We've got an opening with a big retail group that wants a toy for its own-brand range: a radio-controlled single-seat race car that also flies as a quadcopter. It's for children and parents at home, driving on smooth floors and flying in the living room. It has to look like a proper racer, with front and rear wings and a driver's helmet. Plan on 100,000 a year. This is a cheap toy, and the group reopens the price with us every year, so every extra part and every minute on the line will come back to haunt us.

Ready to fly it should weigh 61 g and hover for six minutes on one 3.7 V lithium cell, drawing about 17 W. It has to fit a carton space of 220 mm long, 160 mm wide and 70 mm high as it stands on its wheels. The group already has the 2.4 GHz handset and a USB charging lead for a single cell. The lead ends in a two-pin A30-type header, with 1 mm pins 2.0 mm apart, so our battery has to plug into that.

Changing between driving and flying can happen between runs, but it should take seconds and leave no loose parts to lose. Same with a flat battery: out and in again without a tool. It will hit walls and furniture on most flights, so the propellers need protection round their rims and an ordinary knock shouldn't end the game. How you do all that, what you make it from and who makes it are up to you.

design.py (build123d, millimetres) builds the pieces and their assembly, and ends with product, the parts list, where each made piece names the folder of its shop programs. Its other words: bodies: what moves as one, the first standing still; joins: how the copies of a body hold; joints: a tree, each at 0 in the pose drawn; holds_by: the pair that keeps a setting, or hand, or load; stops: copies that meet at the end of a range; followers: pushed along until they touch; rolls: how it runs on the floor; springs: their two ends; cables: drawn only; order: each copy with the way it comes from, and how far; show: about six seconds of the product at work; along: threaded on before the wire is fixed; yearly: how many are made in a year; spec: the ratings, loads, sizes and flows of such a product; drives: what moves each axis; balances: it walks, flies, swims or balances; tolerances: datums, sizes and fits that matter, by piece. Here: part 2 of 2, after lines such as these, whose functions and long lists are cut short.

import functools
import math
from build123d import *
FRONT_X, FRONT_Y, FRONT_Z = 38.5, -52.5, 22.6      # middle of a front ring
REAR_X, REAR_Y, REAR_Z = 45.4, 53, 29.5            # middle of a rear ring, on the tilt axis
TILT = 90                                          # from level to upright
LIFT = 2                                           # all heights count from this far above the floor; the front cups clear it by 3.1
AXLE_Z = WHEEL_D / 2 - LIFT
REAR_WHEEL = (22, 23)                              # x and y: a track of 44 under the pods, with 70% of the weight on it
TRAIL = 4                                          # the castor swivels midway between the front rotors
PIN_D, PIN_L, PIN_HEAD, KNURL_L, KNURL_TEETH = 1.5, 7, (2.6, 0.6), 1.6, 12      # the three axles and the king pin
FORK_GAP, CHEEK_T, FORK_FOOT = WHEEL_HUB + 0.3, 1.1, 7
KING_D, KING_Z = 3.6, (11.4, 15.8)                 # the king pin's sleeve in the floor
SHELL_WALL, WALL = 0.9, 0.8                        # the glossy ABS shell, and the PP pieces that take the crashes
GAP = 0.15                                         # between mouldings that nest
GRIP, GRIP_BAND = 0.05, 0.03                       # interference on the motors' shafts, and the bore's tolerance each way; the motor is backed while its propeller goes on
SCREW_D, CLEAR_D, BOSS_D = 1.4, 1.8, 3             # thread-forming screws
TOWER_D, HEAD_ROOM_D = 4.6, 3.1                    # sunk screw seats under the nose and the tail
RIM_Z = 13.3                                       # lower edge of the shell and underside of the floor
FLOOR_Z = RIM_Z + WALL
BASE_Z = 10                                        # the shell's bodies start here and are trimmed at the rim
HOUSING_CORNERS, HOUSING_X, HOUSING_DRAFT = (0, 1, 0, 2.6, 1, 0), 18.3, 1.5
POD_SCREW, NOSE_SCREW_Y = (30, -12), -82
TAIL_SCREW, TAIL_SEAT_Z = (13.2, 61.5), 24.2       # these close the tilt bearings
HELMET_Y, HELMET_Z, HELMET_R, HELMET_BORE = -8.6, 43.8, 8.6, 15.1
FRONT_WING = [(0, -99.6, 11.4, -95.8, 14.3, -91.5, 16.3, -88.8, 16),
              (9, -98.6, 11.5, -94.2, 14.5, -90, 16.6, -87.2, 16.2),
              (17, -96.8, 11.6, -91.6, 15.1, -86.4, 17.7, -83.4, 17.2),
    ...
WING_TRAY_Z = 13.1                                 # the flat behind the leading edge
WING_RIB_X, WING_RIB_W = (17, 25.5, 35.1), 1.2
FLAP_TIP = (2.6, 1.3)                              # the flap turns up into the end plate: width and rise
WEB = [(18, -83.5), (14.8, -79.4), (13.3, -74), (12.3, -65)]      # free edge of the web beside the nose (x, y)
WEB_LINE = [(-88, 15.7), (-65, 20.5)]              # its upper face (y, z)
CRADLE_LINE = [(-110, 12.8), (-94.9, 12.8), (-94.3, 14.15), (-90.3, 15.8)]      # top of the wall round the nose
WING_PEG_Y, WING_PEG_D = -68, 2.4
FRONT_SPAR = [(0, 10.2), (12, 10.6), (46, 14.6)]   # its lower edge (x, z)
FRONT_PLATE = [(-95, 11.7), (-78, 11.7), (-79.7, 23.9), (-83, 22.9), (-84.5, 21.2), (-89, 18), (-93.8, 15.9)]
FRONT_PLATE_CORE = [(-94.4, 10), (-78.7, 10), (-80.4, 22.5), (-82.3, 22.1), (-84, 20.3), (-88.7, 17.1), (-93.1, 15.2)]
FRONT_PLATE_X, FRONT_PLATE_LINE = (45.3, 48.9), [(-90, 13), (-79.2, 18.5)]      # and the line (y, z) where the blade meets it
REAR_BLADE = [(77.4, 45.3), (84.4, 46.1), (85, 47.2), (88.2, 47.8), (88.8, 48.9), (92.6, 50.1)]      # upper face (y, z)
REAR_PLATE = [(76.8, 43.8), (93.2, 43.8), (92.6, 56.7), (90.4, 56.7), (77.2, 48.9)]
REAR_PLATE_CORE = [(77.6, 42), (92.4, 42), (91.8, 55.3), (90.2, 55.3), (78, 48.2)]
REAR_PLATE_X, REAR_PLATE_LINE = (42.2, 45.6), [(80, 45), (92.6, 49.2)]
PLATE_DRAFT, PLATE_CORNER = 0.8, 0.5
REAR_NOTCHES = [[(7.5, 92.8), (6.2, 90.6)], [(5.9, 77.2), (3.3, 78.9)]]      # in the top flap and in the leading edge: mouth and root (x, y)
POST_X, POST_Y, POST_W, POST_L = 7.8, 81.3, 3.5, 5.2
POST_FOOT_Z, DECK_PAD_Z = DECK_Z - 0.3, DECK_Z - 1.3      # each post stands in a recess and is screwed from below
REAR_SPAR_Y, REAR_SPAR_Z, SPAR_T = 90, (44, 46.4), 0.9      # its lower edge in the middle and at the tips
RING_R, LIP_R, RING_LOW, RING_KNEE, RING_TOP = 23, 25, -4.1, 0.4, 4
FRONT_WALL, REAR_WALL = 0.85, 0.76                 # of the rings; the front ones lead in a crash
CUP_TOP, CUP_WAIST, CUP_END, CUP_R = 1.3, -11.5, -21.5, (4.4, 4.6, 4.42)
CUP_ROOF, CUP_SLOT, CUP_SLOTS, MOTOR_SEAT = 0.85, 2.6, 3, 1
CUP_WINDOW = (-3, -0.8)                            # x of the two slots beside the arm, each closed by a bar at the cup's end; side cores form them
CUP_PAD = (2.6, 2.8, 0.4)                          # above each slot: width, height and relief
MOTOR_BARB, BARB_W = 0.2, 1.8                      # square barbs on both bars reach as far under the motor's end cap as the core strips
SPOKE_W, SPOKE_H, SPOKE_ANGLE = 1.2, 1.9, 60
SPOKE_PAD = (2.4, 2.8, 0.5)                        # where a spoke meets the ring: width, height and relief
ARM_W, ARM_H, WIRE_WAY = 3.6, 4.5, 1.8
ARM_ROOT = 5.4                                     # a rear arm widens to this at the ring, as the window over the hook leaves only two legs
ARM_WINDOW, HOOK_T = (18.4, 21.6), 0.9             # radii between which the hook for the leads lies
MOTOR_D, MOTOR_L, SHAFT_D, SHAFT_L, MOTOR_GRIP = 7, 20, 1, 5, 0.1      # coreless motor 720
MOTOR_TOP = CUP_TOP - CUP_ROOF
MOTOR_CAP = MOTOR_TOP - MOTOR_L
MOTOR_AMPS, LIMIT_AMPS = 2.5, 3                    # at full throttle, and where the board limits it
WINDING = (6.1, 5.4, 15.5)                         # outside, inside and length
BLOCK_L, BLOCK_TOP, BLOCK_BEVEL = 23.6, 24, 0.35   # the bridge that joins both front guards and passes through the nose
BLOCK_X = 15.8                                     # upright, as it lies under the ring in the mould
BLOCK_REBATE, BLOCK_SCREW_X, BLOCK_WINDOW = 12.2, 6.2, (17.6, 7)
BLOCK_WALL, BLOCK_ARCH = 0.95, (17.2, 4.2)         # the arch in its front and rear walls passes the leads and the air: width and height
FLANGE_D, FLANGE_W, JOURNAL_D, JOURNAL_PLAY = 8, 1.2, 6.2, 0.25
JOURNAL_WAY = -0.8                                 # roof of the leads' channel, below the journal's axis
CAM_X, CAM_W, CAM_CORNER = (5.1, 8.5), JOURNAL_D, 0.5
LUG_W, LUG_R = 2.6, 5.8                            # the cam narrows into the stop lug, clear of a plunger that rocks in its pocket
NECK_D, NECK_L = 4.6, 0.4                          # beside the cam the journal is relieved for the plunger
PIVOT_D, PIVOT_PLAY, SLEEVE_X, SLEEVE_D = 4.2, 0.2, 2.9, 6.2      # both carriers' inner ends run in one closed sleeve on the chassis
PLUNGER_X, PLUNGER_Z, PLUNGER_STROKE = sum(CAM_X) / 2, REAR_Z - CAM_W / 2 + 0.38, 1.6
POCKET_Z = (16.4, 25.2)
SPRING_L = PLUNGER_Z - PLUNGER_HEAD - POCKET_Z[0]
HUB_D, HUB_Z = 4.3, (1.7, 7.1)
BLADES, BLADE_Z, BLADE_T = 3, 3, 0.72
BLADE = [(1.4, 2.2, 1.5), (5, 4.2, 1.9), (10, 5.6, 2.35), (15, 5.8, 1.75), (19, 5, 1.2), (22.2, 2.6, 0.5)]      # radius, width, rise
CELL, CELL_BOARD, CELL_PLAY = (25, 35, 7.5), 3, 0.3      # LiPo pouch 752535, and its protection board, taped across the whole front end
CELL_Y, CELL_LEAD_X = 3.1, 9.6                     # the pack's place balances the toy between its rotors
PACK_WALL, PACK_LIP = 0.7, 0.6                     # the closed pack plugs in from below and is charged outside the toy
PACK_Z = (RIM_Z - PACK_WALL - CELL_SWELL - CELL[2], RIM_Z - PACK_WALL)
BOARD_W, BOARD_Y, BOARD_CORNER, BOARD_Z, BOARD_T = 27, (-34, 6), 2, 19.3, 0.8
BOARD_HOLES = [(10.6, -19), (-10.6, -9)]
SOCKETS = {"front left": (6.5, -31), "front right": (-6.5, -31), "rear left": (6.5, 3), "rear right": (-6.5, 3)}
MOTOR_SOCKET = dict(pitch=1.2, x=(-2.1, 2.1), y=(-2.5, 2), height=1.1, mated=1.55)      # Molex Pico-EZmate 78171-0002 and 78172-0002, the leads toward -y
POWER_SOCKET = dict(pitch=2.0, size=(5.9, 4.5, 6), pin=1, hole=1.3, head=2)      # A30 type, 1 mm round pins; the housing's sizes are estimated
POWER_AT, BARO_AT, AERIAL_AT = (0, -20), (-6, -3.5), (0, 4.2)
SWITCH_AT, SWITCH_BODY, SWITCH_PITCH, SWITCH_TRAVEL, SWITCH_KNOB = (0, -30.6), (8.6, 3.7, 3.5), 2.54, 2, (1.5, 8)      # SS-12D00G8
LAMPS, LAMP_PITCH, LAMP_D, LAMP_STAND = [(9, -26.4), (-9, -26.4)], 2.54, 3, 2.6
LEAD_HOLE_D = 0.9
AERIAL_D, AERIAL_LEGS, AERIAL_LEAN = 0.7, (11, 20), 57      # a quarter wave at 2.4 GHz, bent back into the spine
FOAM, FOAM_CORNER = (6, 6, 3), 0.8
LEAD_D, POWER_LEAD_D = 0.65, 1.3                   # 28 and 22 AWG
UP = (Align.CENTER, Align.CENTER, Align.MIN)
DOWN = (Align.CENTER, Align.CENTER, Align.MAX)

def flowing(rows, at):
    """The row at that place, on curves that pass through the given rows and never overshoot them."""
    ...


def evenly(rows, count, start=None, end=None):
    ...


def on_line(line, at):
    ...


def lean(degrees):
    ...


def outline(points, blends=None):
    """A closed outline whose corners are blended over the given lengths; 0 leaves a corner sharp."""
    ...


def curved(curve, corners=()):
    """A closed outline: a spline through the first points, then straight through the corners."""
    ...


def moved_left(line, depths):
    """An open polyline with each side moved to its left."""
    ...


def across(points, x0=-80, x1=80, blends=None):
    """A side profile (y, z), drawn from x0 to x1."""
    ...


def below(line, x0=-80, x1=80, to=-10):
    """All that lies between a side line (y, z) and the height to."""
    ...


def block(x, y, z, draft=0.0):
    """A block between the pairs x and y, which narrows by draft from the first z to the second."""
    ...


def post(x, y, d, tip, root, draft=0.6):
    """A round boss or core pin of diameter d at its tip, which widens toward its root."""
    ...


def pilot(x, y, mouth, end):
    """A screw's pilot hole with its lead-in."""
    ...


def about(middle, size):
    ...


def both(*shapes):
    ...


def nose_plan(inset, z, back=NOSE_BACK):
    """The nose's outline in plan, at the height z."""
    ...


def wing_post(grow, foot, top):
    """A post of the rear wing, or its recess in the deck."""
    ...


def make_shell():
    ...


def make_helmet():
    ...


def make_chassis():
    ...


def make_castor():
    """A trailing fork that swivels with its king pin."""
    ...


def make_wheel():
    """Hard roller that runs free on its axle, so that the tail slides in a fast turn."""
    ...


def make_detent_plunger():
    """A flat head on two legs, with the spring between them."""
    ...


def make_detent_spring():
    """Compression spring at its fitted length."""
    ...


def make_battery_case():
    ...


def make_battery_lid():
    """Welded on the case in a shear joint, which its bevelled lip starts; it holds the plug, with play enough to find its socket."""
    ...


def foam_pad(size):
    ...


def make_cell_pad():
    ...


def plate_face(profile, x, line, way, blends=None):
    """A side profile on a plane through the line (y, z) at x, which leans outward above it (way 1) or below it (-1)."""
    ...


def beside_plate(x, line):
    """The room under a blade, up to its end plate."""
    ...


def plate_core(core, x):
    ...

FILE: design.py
def end_plate(profile, x, line):
    """Drafted both ways from the line along which the blade meets it."""
    level, blends = [(0, profile[0][1]), (1, profile[0][1])], [PLATE_CORNER * (z > profile[0][1]) for _, z in profile]
    with BuildPart() as plate:
        add(Solid.make_loft([plate_face(profile, x[0], line, 1, blends), plate_face(profile, x[1], level, -1, blends)], ruled=True))
        add(beside_plate(x[0], line), mode=Mode.SUBTRACT)
    return plate.part


def front_wing_rows():
    return evenly([*((-x, *rest) for x, *rest in FRONT_WING[:0:-1]), *FRONT_WING], 21)


def front_wing_underside(row, rise=0.0):
    """From the leading to the trailing edge (y, z)."""
    _, nose_y, nose_z, foot_y, foot_z, crest_y, crest_z, tail_y, tail_z = row
    return [(nose_y, nose_z + rise), (foot_y + 0.6 - rise, WING_TRAY_Z - WALL - 0.1 + rise), (foot_y + 0.85 - rise, foot_z - WALL + 0.1 + rise),
            (crest_y + 0.1, crest_z - WALL - 0.45 + rise), (tail_y, tail_z - WALL - 0.05 + rise)]


def nose_pocket(grow=0.0, floor=RIM_Z, back=WEB[-1][1] + 0.5):
    """The nose's seat in the front wing."""
    return Solid.make_loft([nose_plan(-GAP - grow - (z - RIM_Z) * lean(0.7), z, back + (z - RIM_Z) * lean(1)) for z in (floor, 26)], ruled=True)


def spar_section(x, y, low, top):
    wide = SPAR_T / 2 + (top - low) * lean(0.8)
    return outline([(x, y - SPAR_T / 2, low), (x, y + SPAR_T / 2, low), (x, y + wide, top), (x, y - wide, top)])


def front_spar():
    """The rib under the flap's crest, from end plate to end plate."""
    return Solid.make_loft([spar_section(x * 0.995, crest_y - 1, flowing(FRONT_SPAR, abs(x))[1], crest_z - 1.05) for x, *_, crest_y, crest_z, _, _ in front_wing_rows()])


def flap_tip():
    x, _, _, foot_y, foot_z, crest_y, crest_z, _, _ = FRONT_WING[-1]
    side = lambda rise: [(foot_y + 0.1, foot_z - 0.4), (foot_y + 0.15, foot_z + rise), (crest_y, crest_z + rise), (crest_y + 0.3, crest_z - 0.6)]
    return Solid.make_loft([outline([(x - 0.4 - inward, y, z) for y, z in side(rise)]) for inward, rise in ((FLAP_TIP[0], -0.1), (0, FLAP_TIP[1]))], ruled=True)


@functools.cache
def make_front_wing():
    sections = []
    for row in front_wing_rows():
        x, nose_y, nose_z, foot_y, foot_z, crest_y, crest_z, tail_y, tail_z = row
        top = [(nose_y, WING_TRAY_Z), (foot_y - 0.3, WING_TRAY_Z + 0.05), (foot_y, foot_z), (crest_y, crest_z), (crest_y + 0.4, crest_z - 0.45), (tail_y, tail_z)]
        sections.append(outline([(x, y, z) for y, z in [*top, *front_wing_underside(row)[::-1]]]))
    web = [(x, y, on_line(WEB_LINE, y)) for x, y in (*WEB, (5, WEB[-1][1]), (5, WEB_LINE[0][0]), (8.6, WEB_LINE[0][0]))]
    with BuildPart() as cradle:      # under and beside the nose
        add(nose_pocket(WALL + 0.05, RIM_Z - WALL, WEB[-1][1] - 0.3))
        add(below([*CRADLE_LINE, *((y, on_line(WEB_LINE, y) - 0.4) for y in (-86, -60))], to=40), mode=Mode.SUBTRACT)
        add(nose_pocket(-0.05, RIM_Z - WALL, NOSE_SCREW_Y))
    with BuildPart() as wing:
        add(Solid.make_loft(sections))
        add(front_spar())
        add(both(Solid.extrude(Face(curved(web[:len(WEB)], web[len(WEB):])), (0, 0, -1.08 * WALL))))
        add(cradle.part)
        for x in WING_RIB_X:
            _, nose_y, _, foot_y, foot_z, *_ = flowing(FRONT_WING, x)
            add(both(across([(nose_y + 0.4, WING_TRAY_Z - 0.4), (foot_y + 0.3, WING_TRAY_Z - 0.4), (foot_y + 0.3, foot_z - 0.4), (nose_y + 0.6, WING_TRAY_Z + 0.45)], *about(x, WING_RIB_W))))
        add(both(end_plate(FRONT_PLATE, FRONT_PLATE_X, FRONT_PLATE_LINE), flap_tip()))
        add([nose_pocket(), *both(plate_core(FRONT_PLATE_CORE, FRONT_PLATE_X))], mode=Mode.SUBTRACT)
        add(post(0, WING_PEG_Y, WING_PEG_D, FLOOR_Z + 0.5, RIM_Z - 0.5, 0))
        add(post(0, NOSE_SCREW_Y, CLEAR_D, BASE_Z, FLOOR_Z, 0), mode=Mode.SUBTRACT)
    return wing.part


def rear_blade_underside(rise=0.0):
    under = moved_left(REAR_BLADE, [rise - WALL] * (len(REAR_BLADE) - 1))
    return [(REAR_BLADE[0][0], under[0][1] - 0.3 * (not rise)), *under[1:-1], (REAR_BLADE[-1][0], under[-1][1] - 0.1)]


def make_rear_wing():
    root = on_line(REAR_BLADE[:2], POST_Y) - 0.5
    with BuildPart() as wing:
        add(across([*REAR_BLADE, *rear_blade_underside()[::-1]], *about(0, 2 * REAR_PLATE_X[0] + 1)))
        with BuildSketch(Plane.XY.offset(REAR_PLATE[0][1])):
            for side in REAR_NOTCHES:
                Polygon(*side, *((-x, y) for x, y in side[::-1]), align=None)
        extrude(amount=10, both=True, mode=Mode.SUBTRACT)
        add(both(end_plate(REAR_PLATE, REAR_PLATE_X, REAR_PLATE_LINE),
                 wing_post(0, POST_FOOT_Z, root - 0.15),
                 across([(POST_Y - 3.2, root - 0.3), (POST_Y - 2, root + 0.9), (POST_Y + 3.6, root + 1.5), (POST_Y + 3.6, root)], *about(POST_X, 1.6))))
        # the spar under the top flap, and a rib from each post to it
        add(Solid.make_loft([spar_section(x, REAR_SPAR_Y, REAR_SPAR_Z[abs(x) > POST_X + 4], on_line(REAR_BLADE[-2:], REAR_SPAR_Y) - 0.5)
                             for x in (-REAR_PLATE_X[0] - 0.4, -POST_X - 4, POST_X + 4, REAR_PLATE_X[0] + 0.4)], ruled=True))
        add(both(below(rear_blade_underside(WALL / 2), to=40) & block(about(POST_X, SPAR_T), (POST_Y, REAR_SPAR_Y), (REAR_SPAR_Z[0] + 0.1, 50), -0.6)))
        add(both(plate_core(REAR_PLATE_CORE, REAR_PLATE_X), pilot(POST_X, POST_Y, POST_FOOT_Z, POST_FOOT_Z + 4.8)), mode=Mode.SUBTRACT)
    return wing.part


# ================================================================ rotors
def spoke_foot(r):
    """Height of the cone on which the spokes and the arm lie."""
    return on_line([(CUP_R[1], CUP_WAIST), (RING_R, RING_LOW)], r)


def spoke(width, height, end, root=None):
    """From the cup to the ring, where it may widen to root."""
    sections, root = [], root or width
    for r, low, wide in ((CUP_R[1] - 0.9, spoke_foot(CUP_R[1] - 0.9), width), (RING_R, RING_LOW, root), (end, RING_LOW, root)):
        top = wide / 2 - height * lean(1)
        sections.append(outline([(r, -wide / 2, low), (r, wide / 2, low), (r, top, low + height), (r, -top, low + height)], (0, 0, 0.4, 0.4)))
    return Solid.make_loft(sections, ruled=True)


def wire_way(roof):
    """The leads' channel: up the cup, along the underside of the arm, through the ring and on under the roof's points (x, z)."""
    top = lambda r: spoke_foot(r) + ARM_H - WALL
    side = [(-3, CUP_END - 1), (-3, top(3)), (-RING_R, top(RING_R)), *roof, (roof[-1][0], CUP_END - 1)]
    return Solid.make_loft([outline([(x, s * (WIRE_WAY / 2 - z * lean(0.5) - 0.05), z) for x, z in side]) for s in (1, -1)], ruled=True)


def cup_window(side, reach=6):
    """One of the two slots whose foot is a barb's catch face."""
    return block(CUP_WINDOW, (side * 1.6, side * reach), (MOTOR_CAP - 0.05, CUP_WAIST - 0.5))


def arm_window():
    """The steel that forms the top of the leads' hook comes through the arm here."""
    r0, r1 = ARM_WINDOW
    side = [(r0, spoke_foot(r0) + HOOK_T), (r1, spoke_foot(r1) + HOOK_T), (r1 + 0.1, 2), (r0 - 0.1, 2)]
    return Solid.make_loft([outline([(-r, s * (WIRE_WAY / 2 + 0.04 + z * lean(0.6)), z) for r, z in side]) for s in (1, -1)], ruled=True)


def wire_hook():
    r0, r1 = ARM_WINDOW[0] + 0.1, ARM_WINDOW[1] - 0.1
    side = [(r0, spoke_foot(r0)), (r1, spoke_foot(r1)), (r1, spoke_foot(r1) + HOOK_T), (r0, spoke_foot(r0) + HOOK_T)]
    return Solid.extrude(Face(outline([(-r, -ARM_W / 2 + 0.4, z) for r, z in side])), (0, ARM_W / 2 - 0.3, 0))


def ring_section(wall):
    """Inner and outer face of the band: foot, knee, middle of the flare and lip."""
    inner = [(RING_R, RING_LOW), (RING_R + 0.08, RING_KNEE), (RING_R + 0.45, 2.45), (LIP_R - 0.65, RING_TOP)]
    outer = [(RING_R + wall, RING_LOW), (RING_R + wall + 0.11, RING_KNEE), (RING_R + wall + 0.39, 2), (LIP_R, RING_TOP - 0.7)]
    return inner, outer


@functools.cache
def guard(wall, arm_root=ARM_W):
    """Ring, motor cup, two spokes and the arm."""
    inner, outer = ring_section(wall)
    bore = (MOTOR_D - MOTOR_GRIP) / 2
    mouth, tip = bore + (MOTOR_L - MOTOR_SEAT) * lean(0.55), MOTOR_D / 2 - MOTOR_BARB
    with BuildPart() as barbs:
        with BuildSketch(Plane.XZ):
            Polygon((tip, MOTOR_CAP), (tip, MOTOR_CAP - 0.5), (mouth + 0.2, CUP_END + 0.1), (mouth + 0.2, MOTOR_CAP), align=None)
        revolve(axis=Axis.Z)
        add(block((CUP_WINDOW[1] - BARB_W, CUP_WINDOW[1]), (-6, 6), (CUP_END, 0)), mode=Mode.INTERSECT)
    with BuildPart() as frame:
        add([spoke(SPOKE_W, SPOKE_H, RING_R + 0.4).rotate(Axis.Z, a) for a in (SPOKE_ANGLE, -SPOKE_ANGLE)])
        add(spoke(ARM_W, ARM_H, RING_R + 0.4, arm_root).rotate(Axis.Z, 180))
        with BuildSketch(Plane.XZ):
            with BuildLine():
                Polyline(inner[1], inner[0], outer[0], outer[1])
                ThreePointArc(*inner[1:])
                ThreePointArc(*outer[1:])
                Polyline(outer[3], (LIP_R, RING_TOP - 0.25), (LIP_R - 0.25, RING_TOP), inner[3])
            make_face()
            with BuildLine():
                Polyline((CUP_R[0], CUP_TOP - 0.6), (CUP_R[1], CUP_WAIST), (CUP_R[2], CUP_END), (mouth + 0.03, CUP_END), (bore, MOTOR_TOP - MOTOR_SEAT), (bore, MOTOR_TOP),
                         (SHAFT_D, MOTOR_TOP), (SHAFT_D, CUP_TOP), (CUP_R[0] - 0.6, CUP_TOP))
                RadiusArc((CUP_R[0] - 0.6, CUP_TOP), (CUP_R[0], CUP_TOP - 0.6), 0.6)
            make_face()
        revolve(axis=Axis.Z)
        add(barbs.part)
        (width, height, relief), foot = CUP_PAD, CUP_WAIST - 0.3
        add([block((CUP_R[0] - 0.3, CUP_R[1] + relief), about(0, width), (foot, foot + height), 1).rotate(Axis.Z, 360 / CUP_SLOTS * k) for k in range(CUP_SLOTS)])
        width, height, relief = SPOKE_PAD
        add([block((RING_R - relief, RING_R + 0.3), about(0, width), (RING_LOW, RING_LOW + height), 1).rotate(Axis.Z, a) for a in (SPOKE_ANGLE, -SPOKE_ANGLE)])
        add([block((2, 6), about(0, CUP_SLOT + 0.3), (CUP_END - 1, CUP_WAIST - 0.5), 0.8), cup_window(1), cup_window(-1)], mode=Mode.SUBTRACT)
    return frame.part


def bridge_room(grow=0.0):
    """The hollow of the front guards' bridge, the rebate that stands on the floor and the arch."""
    low, top, wall = RIM_Z - FRONT_Z, BLOCK_TOP - FRONT_Z, BLOCK_WALL - grow
    with BuildPart() as room:
        add(block(about(0, 2 * (BLOCK_X - wall)), about(0, BLOCK_L - 2 * wall), (low - 1, top - wall), 1))
        add(block(about(0, 2 * BLOCK_REBATE), about(0, BLOCK_L + 2), (low - 1, low + WALL), 1))
        add(block(about(0, BLOCK_ARCH[0]), about(0, BLOCK_L + 1.6), (low, low + WALL + BLOCK_ARCH[1]), 3))
    return room.part


def front_wire_way():
    roof = BLOCK_TOP - FRONT_Z - BLOCK_WALL - 0.15
    return wire_way([(-RING_R - 1.5, roof), (BLOCK_X - FRONT_X - 2.5, roof)])

def make_front_guard():
    """Both front guards in one moulding: their thrusts meet in the deep bridge, and no screw carries a moment."""
    low, top, lip, out = RIM_Z - FRONT_Z, BLOCK_TOP - FRONT_Z, RING_TOP - 0.35, Pos(FRONT_X, 0, 0)
    sections = [outline([(sx * (BLOCK_X + d * 0.7), sy * (BLOCK_L / 2 - d), z) for sx, sy in ((-1, -1), (1, -1), (1, 1), (-1, 1))])
                for z, d in ((low, 0), (lip, (lip - low) * lean(1)))]
    duct = Solid.revolve(Face(outline([(r, 0, z) for r, z in ((0, RING_LOW), (RING_R + 0.3, RING_LOW), (RING_R + 0.5, 1.5), (LIP_R - 0.45, RING_TOP), (0, RING_TOP))])), 360, Axis.Z)
    with BuildPart() as bridge:
        add(Solid.make_loft(sections, ruled=True))
        with BuildSketch(Plane.XY.offset(top)):      # it stays full height only under the lips
            Rectangle(2 * FRONT_X, 2 * BLOCK_L)
            with Locations((FRONT_X, 0), (-FRONT_X, 0)):
                Circle(LIP_R + 0.1, mode=Mode.SUBTRACT)
        extrude(amount=RING_TOP, mode=Mode.SUBTRACT)
        edge = BLOCK_L / 2 - (top - low) * lean(1) - BLOCK_BEVEL
        add([across([(s * edge, top), (s * (edge + 1), top - 1), (s * (edge + 1), top + 1), (s * edge, top + 1)]) for s in (1, -1)], mode=Mode.SUBTRACT)
        add([bridge_room(), *both(out * duct)], mode=Mode.SUBTRACT)
        with BuildSketch(Plane.XY.offset(top)):      # screw holes and air ways under the nose
            with Locations((BLOCK_SCREW_X, 0), (-BLOCK_SCREW_X, 0)):
                Circle(CLEAR_D / 2)
            with GridLocations(0, BLOCK_WINDOW[1] + TOWER_D + 1, 1, 2):
                RectangleRounded(*BLOCK_WINDOW, 1.8)
        extrude(amount=-BLOCK_WALL - 0.1, mode=Mode.SUBTRACT)
    with BuildPart() as piece:
        add(bridge.part)
        add(both(out * guard(FRONT_WALL)))
        add(both(out * front_wire_way(), out * arm_window()), mode=Mode.SUBTRACT)
        add(both(out * wire_hook()))
    return piece.part


def rear_wire_way():
    """Its roof falls inside the cam, so that the leads come out beside the pivot, through a flared mouth."""
    x0, x1 = (x - REAR_X for x in CAM_X)
    out = -PIVOT_D / 2 - 0.02
    mouth = Solid.extrude(Face(outline([(x0 - 0.3, -1.7, out), (x0 + 1.3, -0.7, out), (x0 + 1.3, 0.7, out), (x0 - 0.3, 1.7, out)])), (0, 0, -2))
    return wire_way([(-RING_R - 1.5, JOURNAL_WAY), (x1, JOURNAL_WAY), (x0 + 1.4, out), (x0 - 0.3, out)]).fuse(mouth)


def make_rear_carrier():
    flange, (x0, x1) = HOUSING_X + JOURNAL_PLAY - REAR_X, (x - REAR_X for x in CAM_X)
    neck, pivot, end = JOURNAL_D / 2, PIVOT_D / 2, GAP - REAR_X
    draft = (LUG_R + 1) * lean(0.6)
    with BuildPart() as piece:
        with BuildSketch(Plane.YZ.offset(x0)) as cam:      # square cam and stop lug
            Polygon((-CAM_W / 2, -CAM_W / 2), (CAM_W / 2, -CAM_W / 2), (LUG_W / 2, LUG_R), (-LUG_W / 2, LUG_R), align=None)
            fillet(cam.vertices().group_by(Axis.Y)[0], CAM_CORNER)
        extrude(amount=x1 - x0)
        add(Solid.extrude(Face(outline([(x, -5, z) for x, z in ((x0, -5), (x1, -5), (x1, 0), (x1 - draft, LUG_R + 1), (x0 + draft, LUG_R + 1), (x0, 0))])), (0, 10, 0)), mode=Mode.INTERSECT)
        add(guard(REAR_WALL, ARM_ROOT))
        add(Solid.make_loft([outline([(flange + 0.8, -w, z), (x, -w, z), (x, w, z), (flange + 0.8, w, z)])
                             for x, w, z in ((-RING_R - 0.3, neck - 0.3, RING_LOW + 0.6), (-RING_R - 0.45, neck - 0.2, 1), (-LIP_R + 0.75, neck - 0.15, RING_TOP - 0.4))], ruled=True))
        with BuildSketch():      # pivot, journal and flange
            Polygon((end, 0), (end, pivot - 0.4), (end + 0.4, pivot), (x1 - 0.5, pivot), (x1 - 0.5, NECK_D / 2), (x1 + NECK_L, NECK_D / 2), (x1 + NECK_L + 0.8, neck),
                    (flange, neck), (flange + 0.05, FLANGE_D / 2), (flange + FLANGE_W - 0.1, FLANGE_D / 2), (flange + FLANGE_W + 0.05, 0), align=None)
        revolve(axis=Axis.X)
        add([rear_wire_way(), arm_window()], mode=Mode.SUBTRACT)
        add(wire_hook())
    return piece.part


def blade_line(row, hand, wider=0.0):
    """Trailing edge, middle and leading edge of a blade's section."""
    r, width, rise = row
    k = 1 + wider / width
    return [(r, -hand * width * k / 2, BLADE_Z - rise * k / 2), (r, 0, BLADE_Z + 0.05 * width), (r, hand * width * k / 2, BLADE_Z + rise * k / 2)]


def propeller(hand):
    """hand 1 turns anticlockwise, seen from the hub."""
    sections = []
    for row in evenly(BLADE, 9):
        half = BLADE_T / 2 * math.hypot(1, row[2] / row[1])
        top, under = ([Vector(x, y, z + s * half * k) for (x, y, z), k in zip(blade_line(row, hand), (0.85, 1, 0.85))] for s in (1, -1))
        sections.append(Wire([Edge.make_three_point_arc(*top), Edge.make_line(top[2], under[2]), Edge.make_three_point_arc(*under[::-1]), Edge.make_line(under[0], top[0])]))
    blade, bore, (z0, z1) = Solid.make_loft(sections), (SHAFT_D - GRIP) / 2, HUB_Z
    with BuildPart() as prop:
        with BuildSketch(Plane.XZ):
            with BuildLine():
                Polyline((HUB_D / 2 - 0.7, z1), (0, z1), (0, MOTOR_TOP + SHAFT_L), (bore, MOTOR_TOP + SHAFT_L), (bore, z0 + 0.3), (bore + 0.3, z0),
                         (HUB_D / 2 - 0.03, z0), (HUB_D / 2, BLADE_Z), (HUB_D / 2 - 0.05, z1 - 0.65))
                RadiusArc((HUB_D / 2 - 0.7, z1), (HUB_D / 2 - 0.05, z1 - 0.65), 0.7)
            make_face()
        revolve(axis=Axis.Z)
        with PolarLocations(0, BLADES):
            add(blade)
    return prop.part


def make_propeller_ccw():
    return propeller(1)


def make_propeller_cw():
    return propeller(-1)


# ================================================================ board and bought parts
def pins(at, pitch, count=2):
    return [(at[0] + (k - (count - 1) / 2) * pitch, at[1]) for k in range(count)]


def make_control_board():
    with BuildPart() as board:
        with BuildSketch():
            with Locations((0, sum(BOARD_Y) / 2)):
                RectangleRounded(BOARD_W, BOARD_Y[1] - BOARD_Y[0], BOARD_CORNER)
            for d, places in ((CLEAR_D, BOARD_HOLES),
                              (POWER_SOCKET["hole"], pins(POWER_AT, POWER_SOCKET["pitch"])),
                              (LEAD_HOLE_D, [AERIAL_AT, *pins(SWITCH_AT, SWITCH_PITCH, 3), *(p for at in LAMPS for p in pins(at, LAMP_PITCH))])):
                with Locations(places):
                    Circle(d / 2, mode=Mode.SUBTRACT)
        extrude(amount=BOARD_T)
    return board.part


def make_sensor_foam():
    return foam_pad(FOAM)


def make_motor_can():
    """Can, fixed magnet, two plain bushes and the end cap with its brushes."""
    with BuildPart() as can:
        with Locations((0, 0, MOTOR_TOP)):
            Cylinder(MOTOR_D / 2, MOTOR_L, align=DOWN)
            chamfer(can.edges().sort_by(Axis.Z)[-1], 0.25)
            Cylinder(SHAFT_D / 2 + 0.02, MOTOR_L - 0.8, align=DOWN, mode=Mode.SUBTRACT)
        add(winding(0.15), mode=Mode.SUBTRACT)
    return can.part


def winding(air):
    """The hollow winding on its commutator hub, grown by the air gap."""
    (outer, inner, length), low = WINDING, MOTOR_TOP - MOTOR_L + 2.5
    with BuildPart() as cup:
        with Locations((0, 0, low - air)):
            Cylinder(outer / 2 + air, length + 2 * air, align=UP)
        with Locations((0, 0, low + 1.2 + air)):
            Cylinder(inner / 2 - air, length, align=UP, mode=Mode.SUBTRACT)
    return cup.part


def make_motor_armature():
    with BuildPart() as armature:
        with Locations((0, 0, MOTOR_TOP + SHAFT_L)):
            Cylinder(SHAFT_D / 2, SHAFT_L + MOTOR_L - 0.85, align=DOWN)
        chamfer(armature.edges().sort_by(Axis.Z)[-1], 0.15)
        add(winding(0))
    return armature.part


def make_battery():
    with BuildPart() as cell:
        with Locations((0, -CELL_BOARD / 2, 0)):
            Box(CELL[0], CELL[1] + CELL_BOARD, CELL[2], align=UP)
        fillet(cell.edges().filter_by(Axis.Y), 2)
    return cell.part


def make_battery_socket():
    (w, d, h), places = POWER_SOCKET["size"], pins((0, 0), POWER_SOCKET["pitch"])
    with BuildPart() as header:
        Box(w, d, h, align=UP)
        with Locations((0, 0, 1)):
            Box(w - 1, d - 1, h, align=UP, mode=Mode.SUBTRACT)
        with Locations((0, d / 2, 1.5)):      # keyway
            Box(1.1, 1.4, h, align=UP, mode=Mode.SUBTRACT)
        with Locations([(x, y, -BOARD_T - 0.8) for x, y in places]):
            Cylinder(POWER_SOCKET["pin"] / 2, h + BOARD_T, align=UP)
    return header.part


def make_battery_plug():
    (w, d, h), places = POWER_SOCKET["size"], pins((0, 0), POWER_SOCKET["pitch"])
    with BuildPart() as housing:
        with Locations((0, 0, 1)):
            Box(w - 0.98, d - 0.98, h - 1 + PACK_WALL, align=UP)
        chamfer(housing.faces().sort_by(Axis.Z)[0].edges(), 0.4)
        with Locations((0, 0, h + PACK_WALL)):
            Box(w, d, POWER_SOCKET["head"], align=UP)
        with Locations((0, d / 2 - 0.4, 1.8)):      # key
            Box(1, 0.8, h - 1.8 + PACK_WALL, align=UP)
        with Locations([(x, y, 1) for x, y in places]):
            Cylinder(POWER_SOCKET["pin"] / 2, h - 1.4, align=UP, mode=Mode.SUBTRACT)
    return housing.part


def motor_plug_body(tight):
    """The plug drops into its socket from above; its shoulders and its neck, where the leads leave, key it."""
    (x0, x1), (y0, y1), z = MOTOR_SOCKET["x"], MOTOR_SOCKET["y"], (0.3, MOTOR_SOCKET["mated"])
    return block((x0 + 0.4 - tight, x1 - 0.4 + tight), (y0 + 0.6 - tight, y1 - 0.5 + tight), z).fuse(block(about(0, 2.4), (y0, 0), z))


def make_motor_socket():
    with BuildPart() as header:
        add(block(MOTOR_SOCKET["x"], MOTOR_SOCKET["y"], (0, MOTOR_SOCKET["height"])))
        add(motor_plug_body(0), mode=Mode.SUBTRACT)
    return header.part


def make_motor_plug():
    with BuildPart() as housing:
        add(motor_plug_body(0.01))
    return housing.part


def make_power_switch():
    knob, height = SWITCH_KNOB[0], SWITCH_BODY[2]
    with BuildPart() as switch:
        Box(*SWITCH_BODY, align=UP)
        with Locations((0, 0, 0.8)):
            Box(4 + SWITCH_TRAVEL, 2.6, height - 1.2, align=UP, mode=Mode.SUBTRACT)
            Box(knob + SWITCH_TRAVEL + 0.1, knob + 0.1, height, align=UP, mode=Mode.SUBTRACT)
        with Locations(pins((0, 0), SWITCH_PITCH, 3)):
            Cylinder(LEAD_HOLE_D / 2 - 0.08, BOARD_T + 0.8, align=DOWN)
    return switch.part


def make_switch_slider():
    knob, height = SWITCH_KNOB[0], SWITCH_BODY[2]
    with BuildPart() as slider:
        with Locations((0, 0, 0.85)):
            Box(4, 2.5, height - 1.3, align=UP)
            Box(knob, knob, height + SWITCH_KNOB[1] - 0.85, align=UP)
    return slider.part


def make_lamp():
    with BuildPart() as lamp:
        Cylinder(LAMP_D / 2, 5.16, align=UP)
        fillet(lamp.edges().sort_by(Axis.Z)[-1], LAMP_D / 2 - 0.1)
        Cylinder(1.9, 1, align=UP)
        with Locations(pins((0, 0), LAMP_PITCH)):
            Box(0.5, 0.5, 4, align=DOWN)
    return lamp.part


def make_aerial():
    (rise, run), way = AERIAL_LEGS, Vector(0, 0, 1).rotate(Axis.X, -AERIAL_LEAN)
    with BuildPart() as wire:
        with BuildLine() as path:
            FilletPolyline((0, 0, -BOARD_T - 0.5), (0, 0, rise), Vector(0, 0, rise) + way * run, radius=4)
        with BuildSketch(Plane.XY.offset(-BOARD_T - 0.5)):
            Circle(AERIAL_D / 2)
        sweep(path=path.wire())
    return wire.part


def screw(d, length, head_d, head_h):
    with BuildPart() as pan_head:
        with BuildSketch(Plane.XZ):
            Polygon((0, -length), (0.15, -length), (d / 2, 0.8 * d - length), (d / 2, 0), (head_d / 2, 0), (head_d / 2, 0.58 * head_h), (0.35 * head_d, head_h), (0, head_h), align=None)
        revolve(axis=Axis.Z)
        with BuildSketch(Plane.XY.offset(head_h)):
            Rectangle(d, d / 4)
            Rectangle(d / 4, d)
        extrude(amount=-d / 2, mode=Mode.SUBTRACT)
    return pan_head.part


def make_short_screw():
    return screw(SCREW_D, 5, 2.7, 1.16)


def make_long_screw():
    return screw(SCREW_D, 6, 2.7, 1.16)


def knurled_pin():
    """Headed steel pin, the head's face on z = 0."""
    with BuildPart() as pin:
        Cylinder(PIN_D / 2, PIN_L, align=DOWN)
        chamfer(pin.edges().sort_by(Axis.Z)[0], 0.15)
        Cylinder(PIN_HEAD[0] / 2, PIN_HEAD[1], align=UP)
        with BuildSketch(Plane.XY.offset(-PIN_L)):      # the knurl's crests stand 0.06 higher and cut into the plastic
            with PolarLocations(PIN_D / 2, KNURL_TEETH):
                Rectangle(0.12, 0.12, rotation=45)
        extrude(amount=KNURL_L, mode=Mode.SUBTRACT)
    return pin.part


def make_front_axle():
    return knurled_pin()


def make_rear_axle():
    return knurled_pin()


def make_king_pin():
    return knurled_pin()


# ================================================================ places
SIDES = {"left": 1, "right": -1}
ROTORS = {f"front {name}": Location((s * FRONT_X, FRONT_Y, FRONT_Z + LIFT), (0, 0, 90 - 90 * s)) for name, s in SIDES.items()}
ROTORS |= {f"rear {name}": Location((s * REAR_X, REAR_Y, REAR_Z + LIFT), (TILT, 0, 90 - 90 * s)) for name, s in SIDES.items()}
WHEELS = {f"{name} wheel": (s * REAR_WHEEL[0], REAR_WHEEL[1], s) for name, s in SIDES.items()} | {"front wheel": (0, FRONT_Y + TRAIL, 1)}      # x, y and the side of the axle's head
CCW, CW = ("front left", "rear right"), ("front right", "rear left")      # diagonal rotors turn the same way
BOARD_TOP = BOARD_Z + BOARD_T
BLADE_TURN = Rot(0, 0, 45)


def point(x, y, z):
    """A place on the toy as it stands on its wheels."""
    return [x, y, z + LIFT]


def place(x=0.0, y=0.0, z=0.0):
    return Pos(*point(x, y, z))


def on_board(at):
    return place(*at, BOARD_TOP)


def under_board(at, drop=0.0):
    return place(*at, BOARD_Z - drop) * Rot(180, 0, 0)


def from_below(x, y, z):
    return place(x, y, z) * Rot(180, 0, 0)


def on_axle(x, y, side, out=0.0):
    return place(x + side * out, y, AXLE_Z) * Rot(0, side * 90, 0)


def socket_turn(name):
    """Each motor's socket faces its own end of the toy."""
    return 0 if name.startswith("front") else 180


def socket_pin(name, number):
    """x of a motor socket's pin: 1 is on the cell's plus, 2 on the MOSFET's drain."""
    return SOCKETS[name][0] + (number - 1.5) * MOTOR_SOCKET["pitch"] * math.cos(math.radians(socket_turn(name)))


if __name__ == "__main__":
    rear_carrier, can, armature, plunger, spring = make_rear_carrier(), make_motor_can(), make_motor_armature(), make_detent_plunger(), make_detent_spring()
    ccw, cw, wheel, lamp, rear_axle = make_propeller_ccw(), make_propeller_cw(), make_wheel(), make_lamp(), make_rear_axle()
    motor_socket, motor_plug, short, long = make_motor_socket(), make_motor_plug(), make_short_screw(), make_long_screw()
    axle_head = FORK_GAP / 2 + CHEEK_T + 0.04
    assembly = Compound(children=[
        place() * make_chassis(),  # Chassis-1
        place() * make_shell(),  # Shell-1
        place(0, HELMET_Y, HELMET_Z) * make_helmet(),  # Helmet-1
        place() * make_front_wing(),  # Front wing-1
        place() * make_rear_wing(),  # Rear wing-1
        place(0, FRONT_Y, FRONT_Z) * make_front_guard(),  # Front guard-1
        *[ROTORS[f"rear {side}"] * rear_carrier for side in SIDES],  # Rear carrier
        *[place(s * PLUNGER_X, REAR_Y, POCKET_Z[0]) * spring for s in SIDES.values()],  # Detent spring
        *[place(s * PLUNGER_X, REAR_Y, PLUNGER_Z) * plunger for s in SIDES.values()],  # Detent plunger
        *[ROTORS[name] * can for name in CCW],  # Motor CCW
        *[ROTORS[name] * can for name in CW],  # Motor CW
        *[ROTORS[name] * armature for name in CCW],  # Armature CCW
        *[ROTORS[name] * armature for name in CW],  # Armature CW
        *[ROTORS[name] * BLADE_TURN * ccw for name in CCW],  # Propeller CCW
        *[ROTORS[name] * BLADE_TURN * cw for name in CW],  # Propeller CW
        place(0, FRONT_Y) * make_castor(),  # Castor-1
        place(0, FRONT_Y, KING_Z[1] + GAP) * make_king_pin(),  # King pin-1
        on_axle(*WHEELS["front wheel"], axle_head) * make_front_axle(),  # Front axle-1
        *[on_axle(*WHEELS[f"{side} wheel"], axle_head) * rear_axle for side in SIDES],  # Rear axle
        *[on_axle(*at) * wheel for at in WHEELS.values()],  # Wheel
        place(z=BOARD_Z) * make_control_board(),  # Control board-1
        on_board(BARO_AT) * make_sensor_foam(),  # Sensor foam-1
        on_board(AERIAL_AT) * make_aerial(),  # Aerial-1
        *[on_board(at) * Rot(0, 0, socket_turn(name)) * motor_socket for name, at in SOCKETS.items()],  # Motor socket
        *[on_board(at) * Rot(0, 0, socket_turn(name)) * motor_plug for name, at in SOCKETS.items()],  # Motor plug
        under_board(POWER_AT) * make_battery_socket(),  # Battery socket-1
        under_board(POWER_AT) * make_battery_plug(),  # Battery plug-1
        under_board(SWITCH_AT) * make_power_switch(),  # Power switch-1
        Pos(SWITCH_TRAVEL / 2, 0, 0) * under_board(SWITCH_AT) * make_switch_slider(),  # Switch slider-1
        *[under_board(at, LAMP_STAND) * lamp for at in LAMPS],  # Lamp
        place(0, CELL_Y, PACK_Z[0]) * make_battery(),  # Battery-1
        place(0, CELL_Y, PACK_Z[0] + CELL[2]) * make_cell_pad(),  # Cell pad-1
        place() * make_battery_case(),  # Battery case-1
        place() * make_battery_lid(),  # Battery lid-1
        *[from_below(s * BLOCK_SCREW_X, FRONT_Y, BLOCK_TOP - BLOCK_WALL - WALL) * long for s in SIDES.values()],  # Guard screw
        *[on_board(at) * short for at in BOARD_HOLES],  # Board screw
        *[from_below(s * x, y, z - WALL) * short for (x, y), z in ((POD_SCREW, FLOOR_Z), (TAIL_SCREW, TAIL_SEAT_Z)) for s in SIDES.values()],  # Shell screw
        *[from_below(s * POST_X, POST_Y, DECK_PAD_Z - WALL) * long for s in SIDES.values()],  # Wing screw
        from_below(0, NOSE_SCREW_Y, RIM_Z - WALL) * short,  # Nose screw-1
    ])


# ================================================================ wiring
def lead(points, d, colour):
    """A wire through the corners (body, point), bent at 3.2 diameters or more."""
    at, through = [Vector(p) for _, p in points], []
    ways = [(b - a).normalized() for a, b in zip(at, at[1:])]
    reach = [0, *(3.2 * d * math.tan(math.radians(u.get_angle(v)) / 2) for u, v in zip(ways, ways[1:])), 0]
    through.append((points[0][0], at[0], ways[0]))
    for k in range(1, len(at) - 1):
        spare = min((at[k] - at[j]).length - reach[k] - reach[j] for j in (k - 1, k + 1))
        cut = reach[k] + min(max(spare, 0) * 0.3, 1.0)
        through += [(points[k][0], at[k] - ways[k - 1] * cut, ways[k - 1]), (points[k][0], at[k] + ways[k] * cut, ways[k])]
    through.append((points[-1][0], at[-1], ways[-1]))
    through = [t for t, last in zip(through, [None, *through]) if last is None or (t[1] - last[1]).length > 0.2]
    return {"d": d, "finish": f"{colour} plastic", "through": [[body, [round(v, 2) for v in p], [round(v, 3) for v in way]] for body, p, way in through]}


def motor_lead(name, number, colour):
    """From the motor's end cap up the cup, along the arm and through its root to that pin of the plug."""
    end, side = name.split()
    s, pin, (px, py) = SIDES[side], socket_pin(name, number), SOCKETS[name]
    off = math.copysign(LEAD_D / 2 + 0.04, s * (pin - px))      # the two cores lie side by side, and the outer one takes the outer pin
    body = "frame" if end == "front" else f"{side} carrier"
    up, drop, in_arm = -MOTOR_D / 2 - LEAD_D / 2 - 0.2, 1.4, ARM_H - WALL - 0.9
    local = [(drop - 0.9, MOTOR_CAP), (-0.9, MOTOR_CAP - drop), (up, MOTOR_CAP - drop),      # the loop stays inside the cup
             (up, spoke_foot(-up) + in_arm - 0.4), (-RING_R, RING_LOW + in_arm)]
    if end == "rear":
        local += [(CAM_X[1] + 1 - REAR_X, RING_LOW + in_arm), (CAM_X[0] + 1.6 - REAR_X, -PIVOT_D / 2 - 0.55)]
    points = [(body, (ROTORS[name] * Pos(x, s * off, z)).position) for x, z in local]
    level, mouth = BOARD_TOP + MOTOR_SOCKET["mated"] / 2 + 0.15, -MOTOR_SOCKET["y"][0]
    if end == "front":      # round the screw's seat and out through the bridge's arch
        arch_y, arch_z = FRONT_Y + BLOCK_L / 2, FLOOR_Z + BLOCK_ARCH[1] - 1.4
        inside = [(11.2 + off, FRONT_Y + off, 21), (10.4 + off, FRONT_Y + 5 + off / 2, 18.6), (abs(pin), arch_y - 2.6 + off / 2, arch_z), (abs(pin), arch_y + 1, arch_z),
                  (abs(pin), py - mouth - 1.6, level), (abs(pin), py - mouth, level)]
    else:      # over the pivot like a clock spring; the sag behind the board is the slack for the tilt
        x = (SLEEVE_X + CAM_X[0]) / 2 - 0.1 + off
        points.append((body, point(s * x, REAR_Y + PIVOT_D / 2 + 0.6, REAR_Z + off)))
        inside = [(x, REAR_Y + 3.4, REAR_Z + 4.8), (x, REAR_Y - 6, REAR_Z + 4.8), (4.6 + off, REAR_Y - 15, 22), (6.5 + off, 28, 18.4), (abs(pin), py + mouth + 6, level), (abs(pin), py + mouth, level)]
    return lead(points + [("frame", point(s * x, y, z)) for x, y, z in inside], LEAD_D, colour)


def battery_lead(x, colour):
    """Inside the pack, from the cell's protection board to the plug."""
    face, y, z, s = CELL_Y - CELL[1] / 2 - CELL_BOARD, POWER_AT[1], PACK_Z[0] + 1.6, math.copysign(1, x)
    corners = [(s * CELL_LEAD_X, face, z), (s * (CELL_LEAD_X - face + y), y, z), (x, y, z), (x, y, PACK_Z[1] - POWER_SOCKET["head"])]
    return lead([("frame", point(*corner)) for corner in corners], POWER_LEAD_D, colour)


def moulded(folder, material, finish="black plastic", **more):
    return {"folder": folder, "material": material, "finish": finish, **more}


def bought(name, material, finish, grams):
    return {"bought": name, "material": material, "finish": finish, "grams": grams}


def copies(name, count):
    return [f"{name}-{k + 1}" for k in range(count)]


def rotor_copy(kind, name):
    return f"{kind} CCW-{CCW.index(name) + 1}" if name in CCW else f"{kind} CW-{CW.index(name) + 1}"


def rotor_axis(name):
    return [0, 0, 1] if name.startswith("front") else [0, -1, 0]


def guard_copy(name):
    end, side = name.split()
    return "Front guard-1" if end == "front" else side_copy("Rear carrier", side)


def side_copy(name, side):
    return f"{name}-{list(SIDES).index(side) + 1}"


def fit_rotor(name):
    return [put([rotor_copy("Motor", name), rotor_copy("Armature", name)], [-v for v in rotor_axis(name)], 30), put(rotor_copy("Propeller", name), rotor_axis(name), 8)]


def put(names, way, travel):
    return {"put": [names] if isinstance(names, str) else names, "from": list(way), "travel": travel}


ABOVE, BELOW = (0, 0, 1), (0, 0, -1)
MOTOR = f"coreless DC motor 720, 7 x 20 mm, 17000 rpm/V, 3.7 V {MOTOR_AMPS} A, 1 mm shaft, "
SWITCH = "slide switch SS-12D00G8, 0.3 A"
PIN = bought(f"headed toy axle pin {PIN_D} x {PIN_L} mm, knurled tip", "steel", "nickel", 0.12)
SHORT, LONG = ({"bought": f"TAPPING {SCREW_D}x{length}", "finish": "blackened steel"} for length in (5, 6))

product = {
    "name": "Land-and-air formula car quadcopter",
    "yearly": 100000,
    "pieces": {
        "Chassis": moulded("chassis", "PP"),
        "Shell": moulded("shell", "ABS", "#d4141c plastic"),      # with printed red panels
        "Helmet": moulded("helmet", "ABS"),
        "Front wing": moulded("front_wing", "PP"),
        "Rear wing": moulded("rear_wing", "PP"),
        "Battery case": moulded("battery_case", "PP"),
        "Battery lid": moulded("battery_lid", "PP"),
        "Front guard": moulded("front_guard", "PP"),
        "Rear carrier": moulded("rear_carrier", "PP"),
        "Propeller CCW": moulded("propeller_ccw", "PP"),
        "Propeller CW": moulded("propeller_cw", "PP"),
        "Detent spring": {"folder": "detent_spring", "material": "spring steel", "finish": "steel"},
        "Detent plunger": moulded("detent_plunger", "acetal (POM)", "white plastic"),
        "Castor": moulded("castor", "acetal (POM)"),
        "Wheel": moulded("wheel", "acetal (POM)"),
        "Control board": {"folder": "control_board", "material": "FR4", "finish": "green plastic"},
        "Sensor foam": {"folder": "sensor_foam", "material": "foam", "finish": "dark grey foam"},
        "Cell pad": {"folder": "cell_pad", "material": "foam", "finish": "dark grey foam"},
        "Motor CCW": bought(MOTOR + "anticlockwise", "steel", "nickel", 2.8),
        "Armature CCW": bought(MOTOR + "anticlockwise", "steel", "stainless steel", 0.45),
        "Motor CW": bought(MOTOR + "clockwise", "steel", "nickel", 2.8),
        "Armature CW": bought(MOTOR + "clockwise", "steel", "stainless steel", 0.45),
        "Battery": bought("LiPo battery 752535, 3.7 V 500 mAh 25C, with protection circuit", "lithium polymer", "aluminium", 12.85),
        "Battery plug": bought("two-pin battery plug, A30 type, 15 A, on the battery's lead", "PA6", "white plastic", 0.15),
        "Battery socket": bought("two-pin battery header, A30 type, 15 A", "PA6", "white plastic", 0.13),
        "Motor plug": bought("Molex Pico-EZmate 78172-0002 plug, 3 A, on the motor's lead", "PA6", "black plastic", 0.03),
        "Motor socket": bought("Molex Pico-EZmate 78171-0002 header, 3 A", "PA6", "black plastic", 0.03),
        "Power switch": bought(SWITCH, "steel", "nickel", 0.2),
        "Switch slider": bought(SWITCH, "acetal (POM)", "black plastic", 0.05),
        "Aerial": bought("wire aerial 2.4 GHz, 31 mm of insulated 30 AWG", "copper", "grey plastic", 0.04),
        "Lamp": {"bought": "LED 3", "finish": "clear", "grams": 0.08},
        "Front axle": PIN, "Rear axle": PIN, "King pin": PIN,
        "Board screw": SHORT, "Shell screw": SHORT, "Nose screw": SHORT,
        "Guard screw": LONG, "Wing screw": LONG,
    },
    "bodies": {
        "frame": ["Chassis-1"],
        **{f"{side} carrier": [guard_copy(f"rear {side}"), rotor_copy("Motor", f"rear {side}")] for side in SIDES},
        **{f"{side} plunger": [side_copy("Detent plunger", side)] for side in SIDES},
        **{f"{name} rotor": [rotor_copy("Armature", name), rotor_copy("Propeller", name)] for name in ROTORS},
        "castor": ["Castor-1", "King pin-1", "Front axle-1"],
        **{name: [wheel_copy] for name, wheel_copy in zip(WHEELS, copies("Wheel", 3))},
        "slider": ["Switch slider-1"],
    },
    "joins": [
        *([rotor_copy("Motor", name), guard_copy(name), how] for name in ROTORS for how in ("press", "snap")),
        *([rotor_copy("Propeller", name), rotor_copy("Armature", name), "press"] for name in ROTORS),      # on the plain shaft, so that spares go on by hand
        *([axle, "Chassis-1", "press"] for axle in copies("Rear axle", 2)),
        *([pin, "Castor-1", "press"] for pin in ("Front axle-1", "King pin-1")),
        ["Helmet-1", "Shell-1", "glue"],
        ["Sensor foam-1", "Control board-1", "glue"],      # adhesive only in lanes of 1.2 under its front and rear edges: bare, open foam lies on the pressure sensor's port
        ["Cell pad-1", "Battery-1", "glue"],      # self-adhesive
        ["Battery lid-1", "Battery case-1", "weld"],      # ultrasonically, in a shear joint; the nest backs the case's walls
        ["Battery case-1", "Chassis-1", "snap"],
        *([part, "Control board-1", "solder"] for part in (*copies("Motor socket", 4), *copies("Lamp", 2), "Battery socket-1", "Power switch-1", "Aerial-1")),
        # the plugs hold by their sprung contacts and pull out by hand
        *([f"Motor plug-{k}", f"Motor socket-{k}", "press"] for k in range(1, 5)),
        ["Battery plug-1", "Battery socket-1", "press"],
    ],
    "joints": [
        *({"name": f"{side} tilt", "type": "hinge", "on": "frame", "moves": f"{side} carrier", "at": point(s * CAM_X[1], REAR_Y, REAR_Z), "axis": [1, 0, 0],
           "range": [-TILT, 0], "holds_by": [side_copy("Detent plunger", side), guard_copy(f"rear {side}")]} for side, s in SIDES.items()),
        *({"name": f"{side} plunger", "type": "slide", "on": "frame", "moves": f"{side} plunger", "at": point(s * PLUNGER_X, REAR_Y, PLUNGER_Z), "axis": [0, 0, 1],
           "range": [-PLUNGER_STROKE, 0.1]} for side, s in SIDES.items()),
        *({"name": f"{name} rotor", "type": "hinge", "on": "frame" if name.startswith("front") else f"{name.split()[1]} carrier", "moves": f"{name} rotor",
           "at": list(at.position), "axis": rotor_axis(name)} for name, at in ROTORS.items()),
        {"name": "castor", "type": "hinge", "on": "frame", "moves": "castor", "at": point(0, FRONT_Y, KING_Z[0]), "axis": [0, 0, 1]},
        *({"name": name, "type": "hinge", "on": "castor" if name == "front wheel" else "frame", "moves": name, "at": point(x, y, AXLE_Z), "axis": [1, 0, 0]} for name, (x, y, _) in WHEELS.items()),
        {"name": "power", "type": "slide", "on": "frame", "moves": "slider", "at": point(*SWITCH_AT, BOARD_Z - SWITCH_BODY[2] / 2), "axis": [1, 0, 0],
         "range": [-SWITCH_TRAVEL, 0], "holds_by": ["Power switch-1", "Switch slider-1"]},
    ],
    "stops": [
        *({"joint": f"{side} tilt", "at": angle, "between": [guard_copy(f"rear {side}"), stop]} for side in SIDES for angle, stop in ((0, "Chassis-1"), (-TILT, "Shell-1"))),
        *({"joint": "power", "at": end, "between": ["Switch slider-1", "Power switch-1"]} for end in (-SWITCH_TRAVEL, 0)),
    ],
    "followers": [{"joint": f"{side} plunger", "between": [side_copy("Detent plunger", side), guard_copy(f"rear {side}")], "toward": 1} for side in SIDES],
    "springs": [{"copy": side_copy("Detent spring", side), "from": ["frame", point(s * PLUNGER_X, REAR_Y, POCKET_Z[0])],
                 "to": [f"{side} plunger", point(s * PLUNGER_X, REAR_Y, POCKET_Z[0] + SPRING_L)]} for side, s in SIDES.items()],

    # Direct drive. A motor of 17,000 rpm/V and 0.41 ohm gives 1.3 mN m and 32,500 rpm on 2.5 A at 2.95 V, and its propeller an estimated 26 g of thrust.
    # That leaves 0.75 V of the cell's 3.7 for its own resistance, the plugs, the leads and the MOSFETs: 104 g in all, 1.5 times the weight.
    "drives": [{"joint": f"{name} rotor", "by": [rotor_copy("Motor", name), rotor_copy("Armature", name)], "rated": 0.0013, "peak": 0.00155, "speed": 195000} for name in ROTORS],
    "balances": True,      # it flies
    # The upright rear rotors push, and steer by their difference: the castor swings at about 1.5 mN m of the 11.6 that they give.
    "rolls": {"along": [0, -1, 0], "wheels": [[name, wheel_copy] for name, wheel_copy in zip(WHEELS, copies("Wheel", 3))]},
    # VBAT: the cell (12.5 A), 3.7 V, 4.6 A in the hover, 10 A in bursts at full throttle and 12 A at most, by the 22 AWG pair and its plug to J1.
    # Motors: 2.5 A each from VBAT, switched low by the MOSFETs Q1 to Q4 (each with a flyback diode), by 28 AWG pairs to J2 (front left),
    #   J3 (front right), J4 (rear left) and J5 (rear right). The plus core, white or red, is on pin 1 of every plug.
    #   Each MOSFET's shunt, R12 to R15, goes to an analogue input of U1, which holds that motor to 3 A and stops all four when one stays there for 0.3 s.
    # 3V0: regulator U5, 0.2 A, behind the power switch; it feeds the controller U1, the radio U2 with its wire aerial, the inertial sensor U3,
    #   the pressure sensor U4 and both lamps. Switching off, or the handset's stop, drops the four gates to ground.
    # The motors' current does not pass the switch. The pack is charged outside the toy. There are no brakes, encoders or fans.
    "cables": [
        *(motor_lead(name, number, colour) for name in ROTORS for number, colour in enumerate(("white", "black") if name in CCW else ("red", "blue"), 1)),
        *(battery_lead(x, colour) for (x, _), colour in zip(pins(POWER_AT, POWER_SOCKET["pitch"]), ("red", "black"))),
    ],
    "order": [
        {"put": ["Chassis-1"]},
        put(["Wheel-1", "Wheel-2"], BELOW, 10),
        *(put(side_copy("Rear axle", side), (s, 0, 0), 10) for side, s in SIDES.items()),
        {"group": "castor", "steps": [{"put": ["Castor-1"]}, put("Wheel-3", BELOW, 10), put("Front axle-1", (1, 0, 0), 10)]},
        put("@castor", BELOW, 5),
        put("King pin-1", ABOVE, 10),
        {"group": "front", "steps": [{"put": ["Front guard-1"]}, *(step for side in SIDES for step in fit_rotor(f"front {side}"))]},
        put("@front", ABOVE, 40),      # it stands on the floor and on both screw seats
        put(copies("Detent spring", 2), ABOVE, 12),
        put(copies("Detent plunger", 2), ABOVE, 10),
        *({"group": f"rear {side}", "steps": [{"put": [guard_copy(f"rear {side}")]}, *fit_rotor(f"rear {side}")]} for side in SIDES),
        # each carrier is lowered on its plunger and pushed into the sleeve, which holds it from then on
        *({"put": [f"@rear {side}"], "path": [[s * (SLEEVE_X + 0.1), 0, 0], [0, 0, 40]]} for side, s in SIDES.items()),
        {"group": "board", "steps": [{"put": ["Control board-1"]},
                                     put([*copies("Motor socket", 4), "Sensor foam-1", "Aerial-1"], ABOVE, 5),
                                     put(["Battery socket-1", *copies("Lamp", 2)], BELOW, 5),
                                     put(["Power switch-1", "Switch slider-1"], BELOW, 5)]},
        put("@board", ABOVE, 30),
        put(copies("Board screw", 2), ABOVE, 8),
        put(copies("Motor plug", 4), ABOVE, 8),
        put("Shell-1", ABOVE, 40),
        put([*copies("Shell screw", 4), *copies("Guard screw", 2)], BELOW, 15),
        put("Front wing-1", BELOW, 15),
        put("Nose screw-1", BELOW, 8),
        put(["Helmet-1", "Rear wing-1"], ABOVE, 15),
        put(copies("Wing screw", 2), BELOW, 10),
        {"group": "pack", "steps": [{"put": ["Battery case-1"]}, put(["Battery-1", "Battery plug-1"], ABOVE, 15), put("Cell pad-1", ABOVE, 8), put("Battery lid-1", ABOVE, 10)]},
        put("@pack", BELOW, 15),
    ],
    "show": [
        {"move": {"roll": 120, "rear left rotor": -1440, "rear right rotor": 1440}, "light": True, "seconds": 1.6},
        {"move": {"castor": 35, "rear right rotor": 2160}, "seconds": 0.5},
        {"move": {"left tilt": -TILT, "right tilt": -TILT, "castor": 0}, "seconds": 1.2},
        {"move": {"front left rotor": 2160, "front right rotor": -2160, "rear left rotor": -3600, "rear right rotor": 4320}, "seconds": 2.2, "steady": True},
        {"move": {"left tilt": 0, "right tilt": 0}, "seconds": 1.2},
    ],
    "tolerances": {f"Propeller {hand}": {"features": [{"at": [0, 0, BLADE_Z], "size": [-GRIP_BAND, GRIP_BAND]}]} for hand in ("CCW", "CW")},
    "spec": {"size": [140, 200, 55], "grams": 61, "volts": 3.7, "watts": 17, "run_hours": 0.1},
}
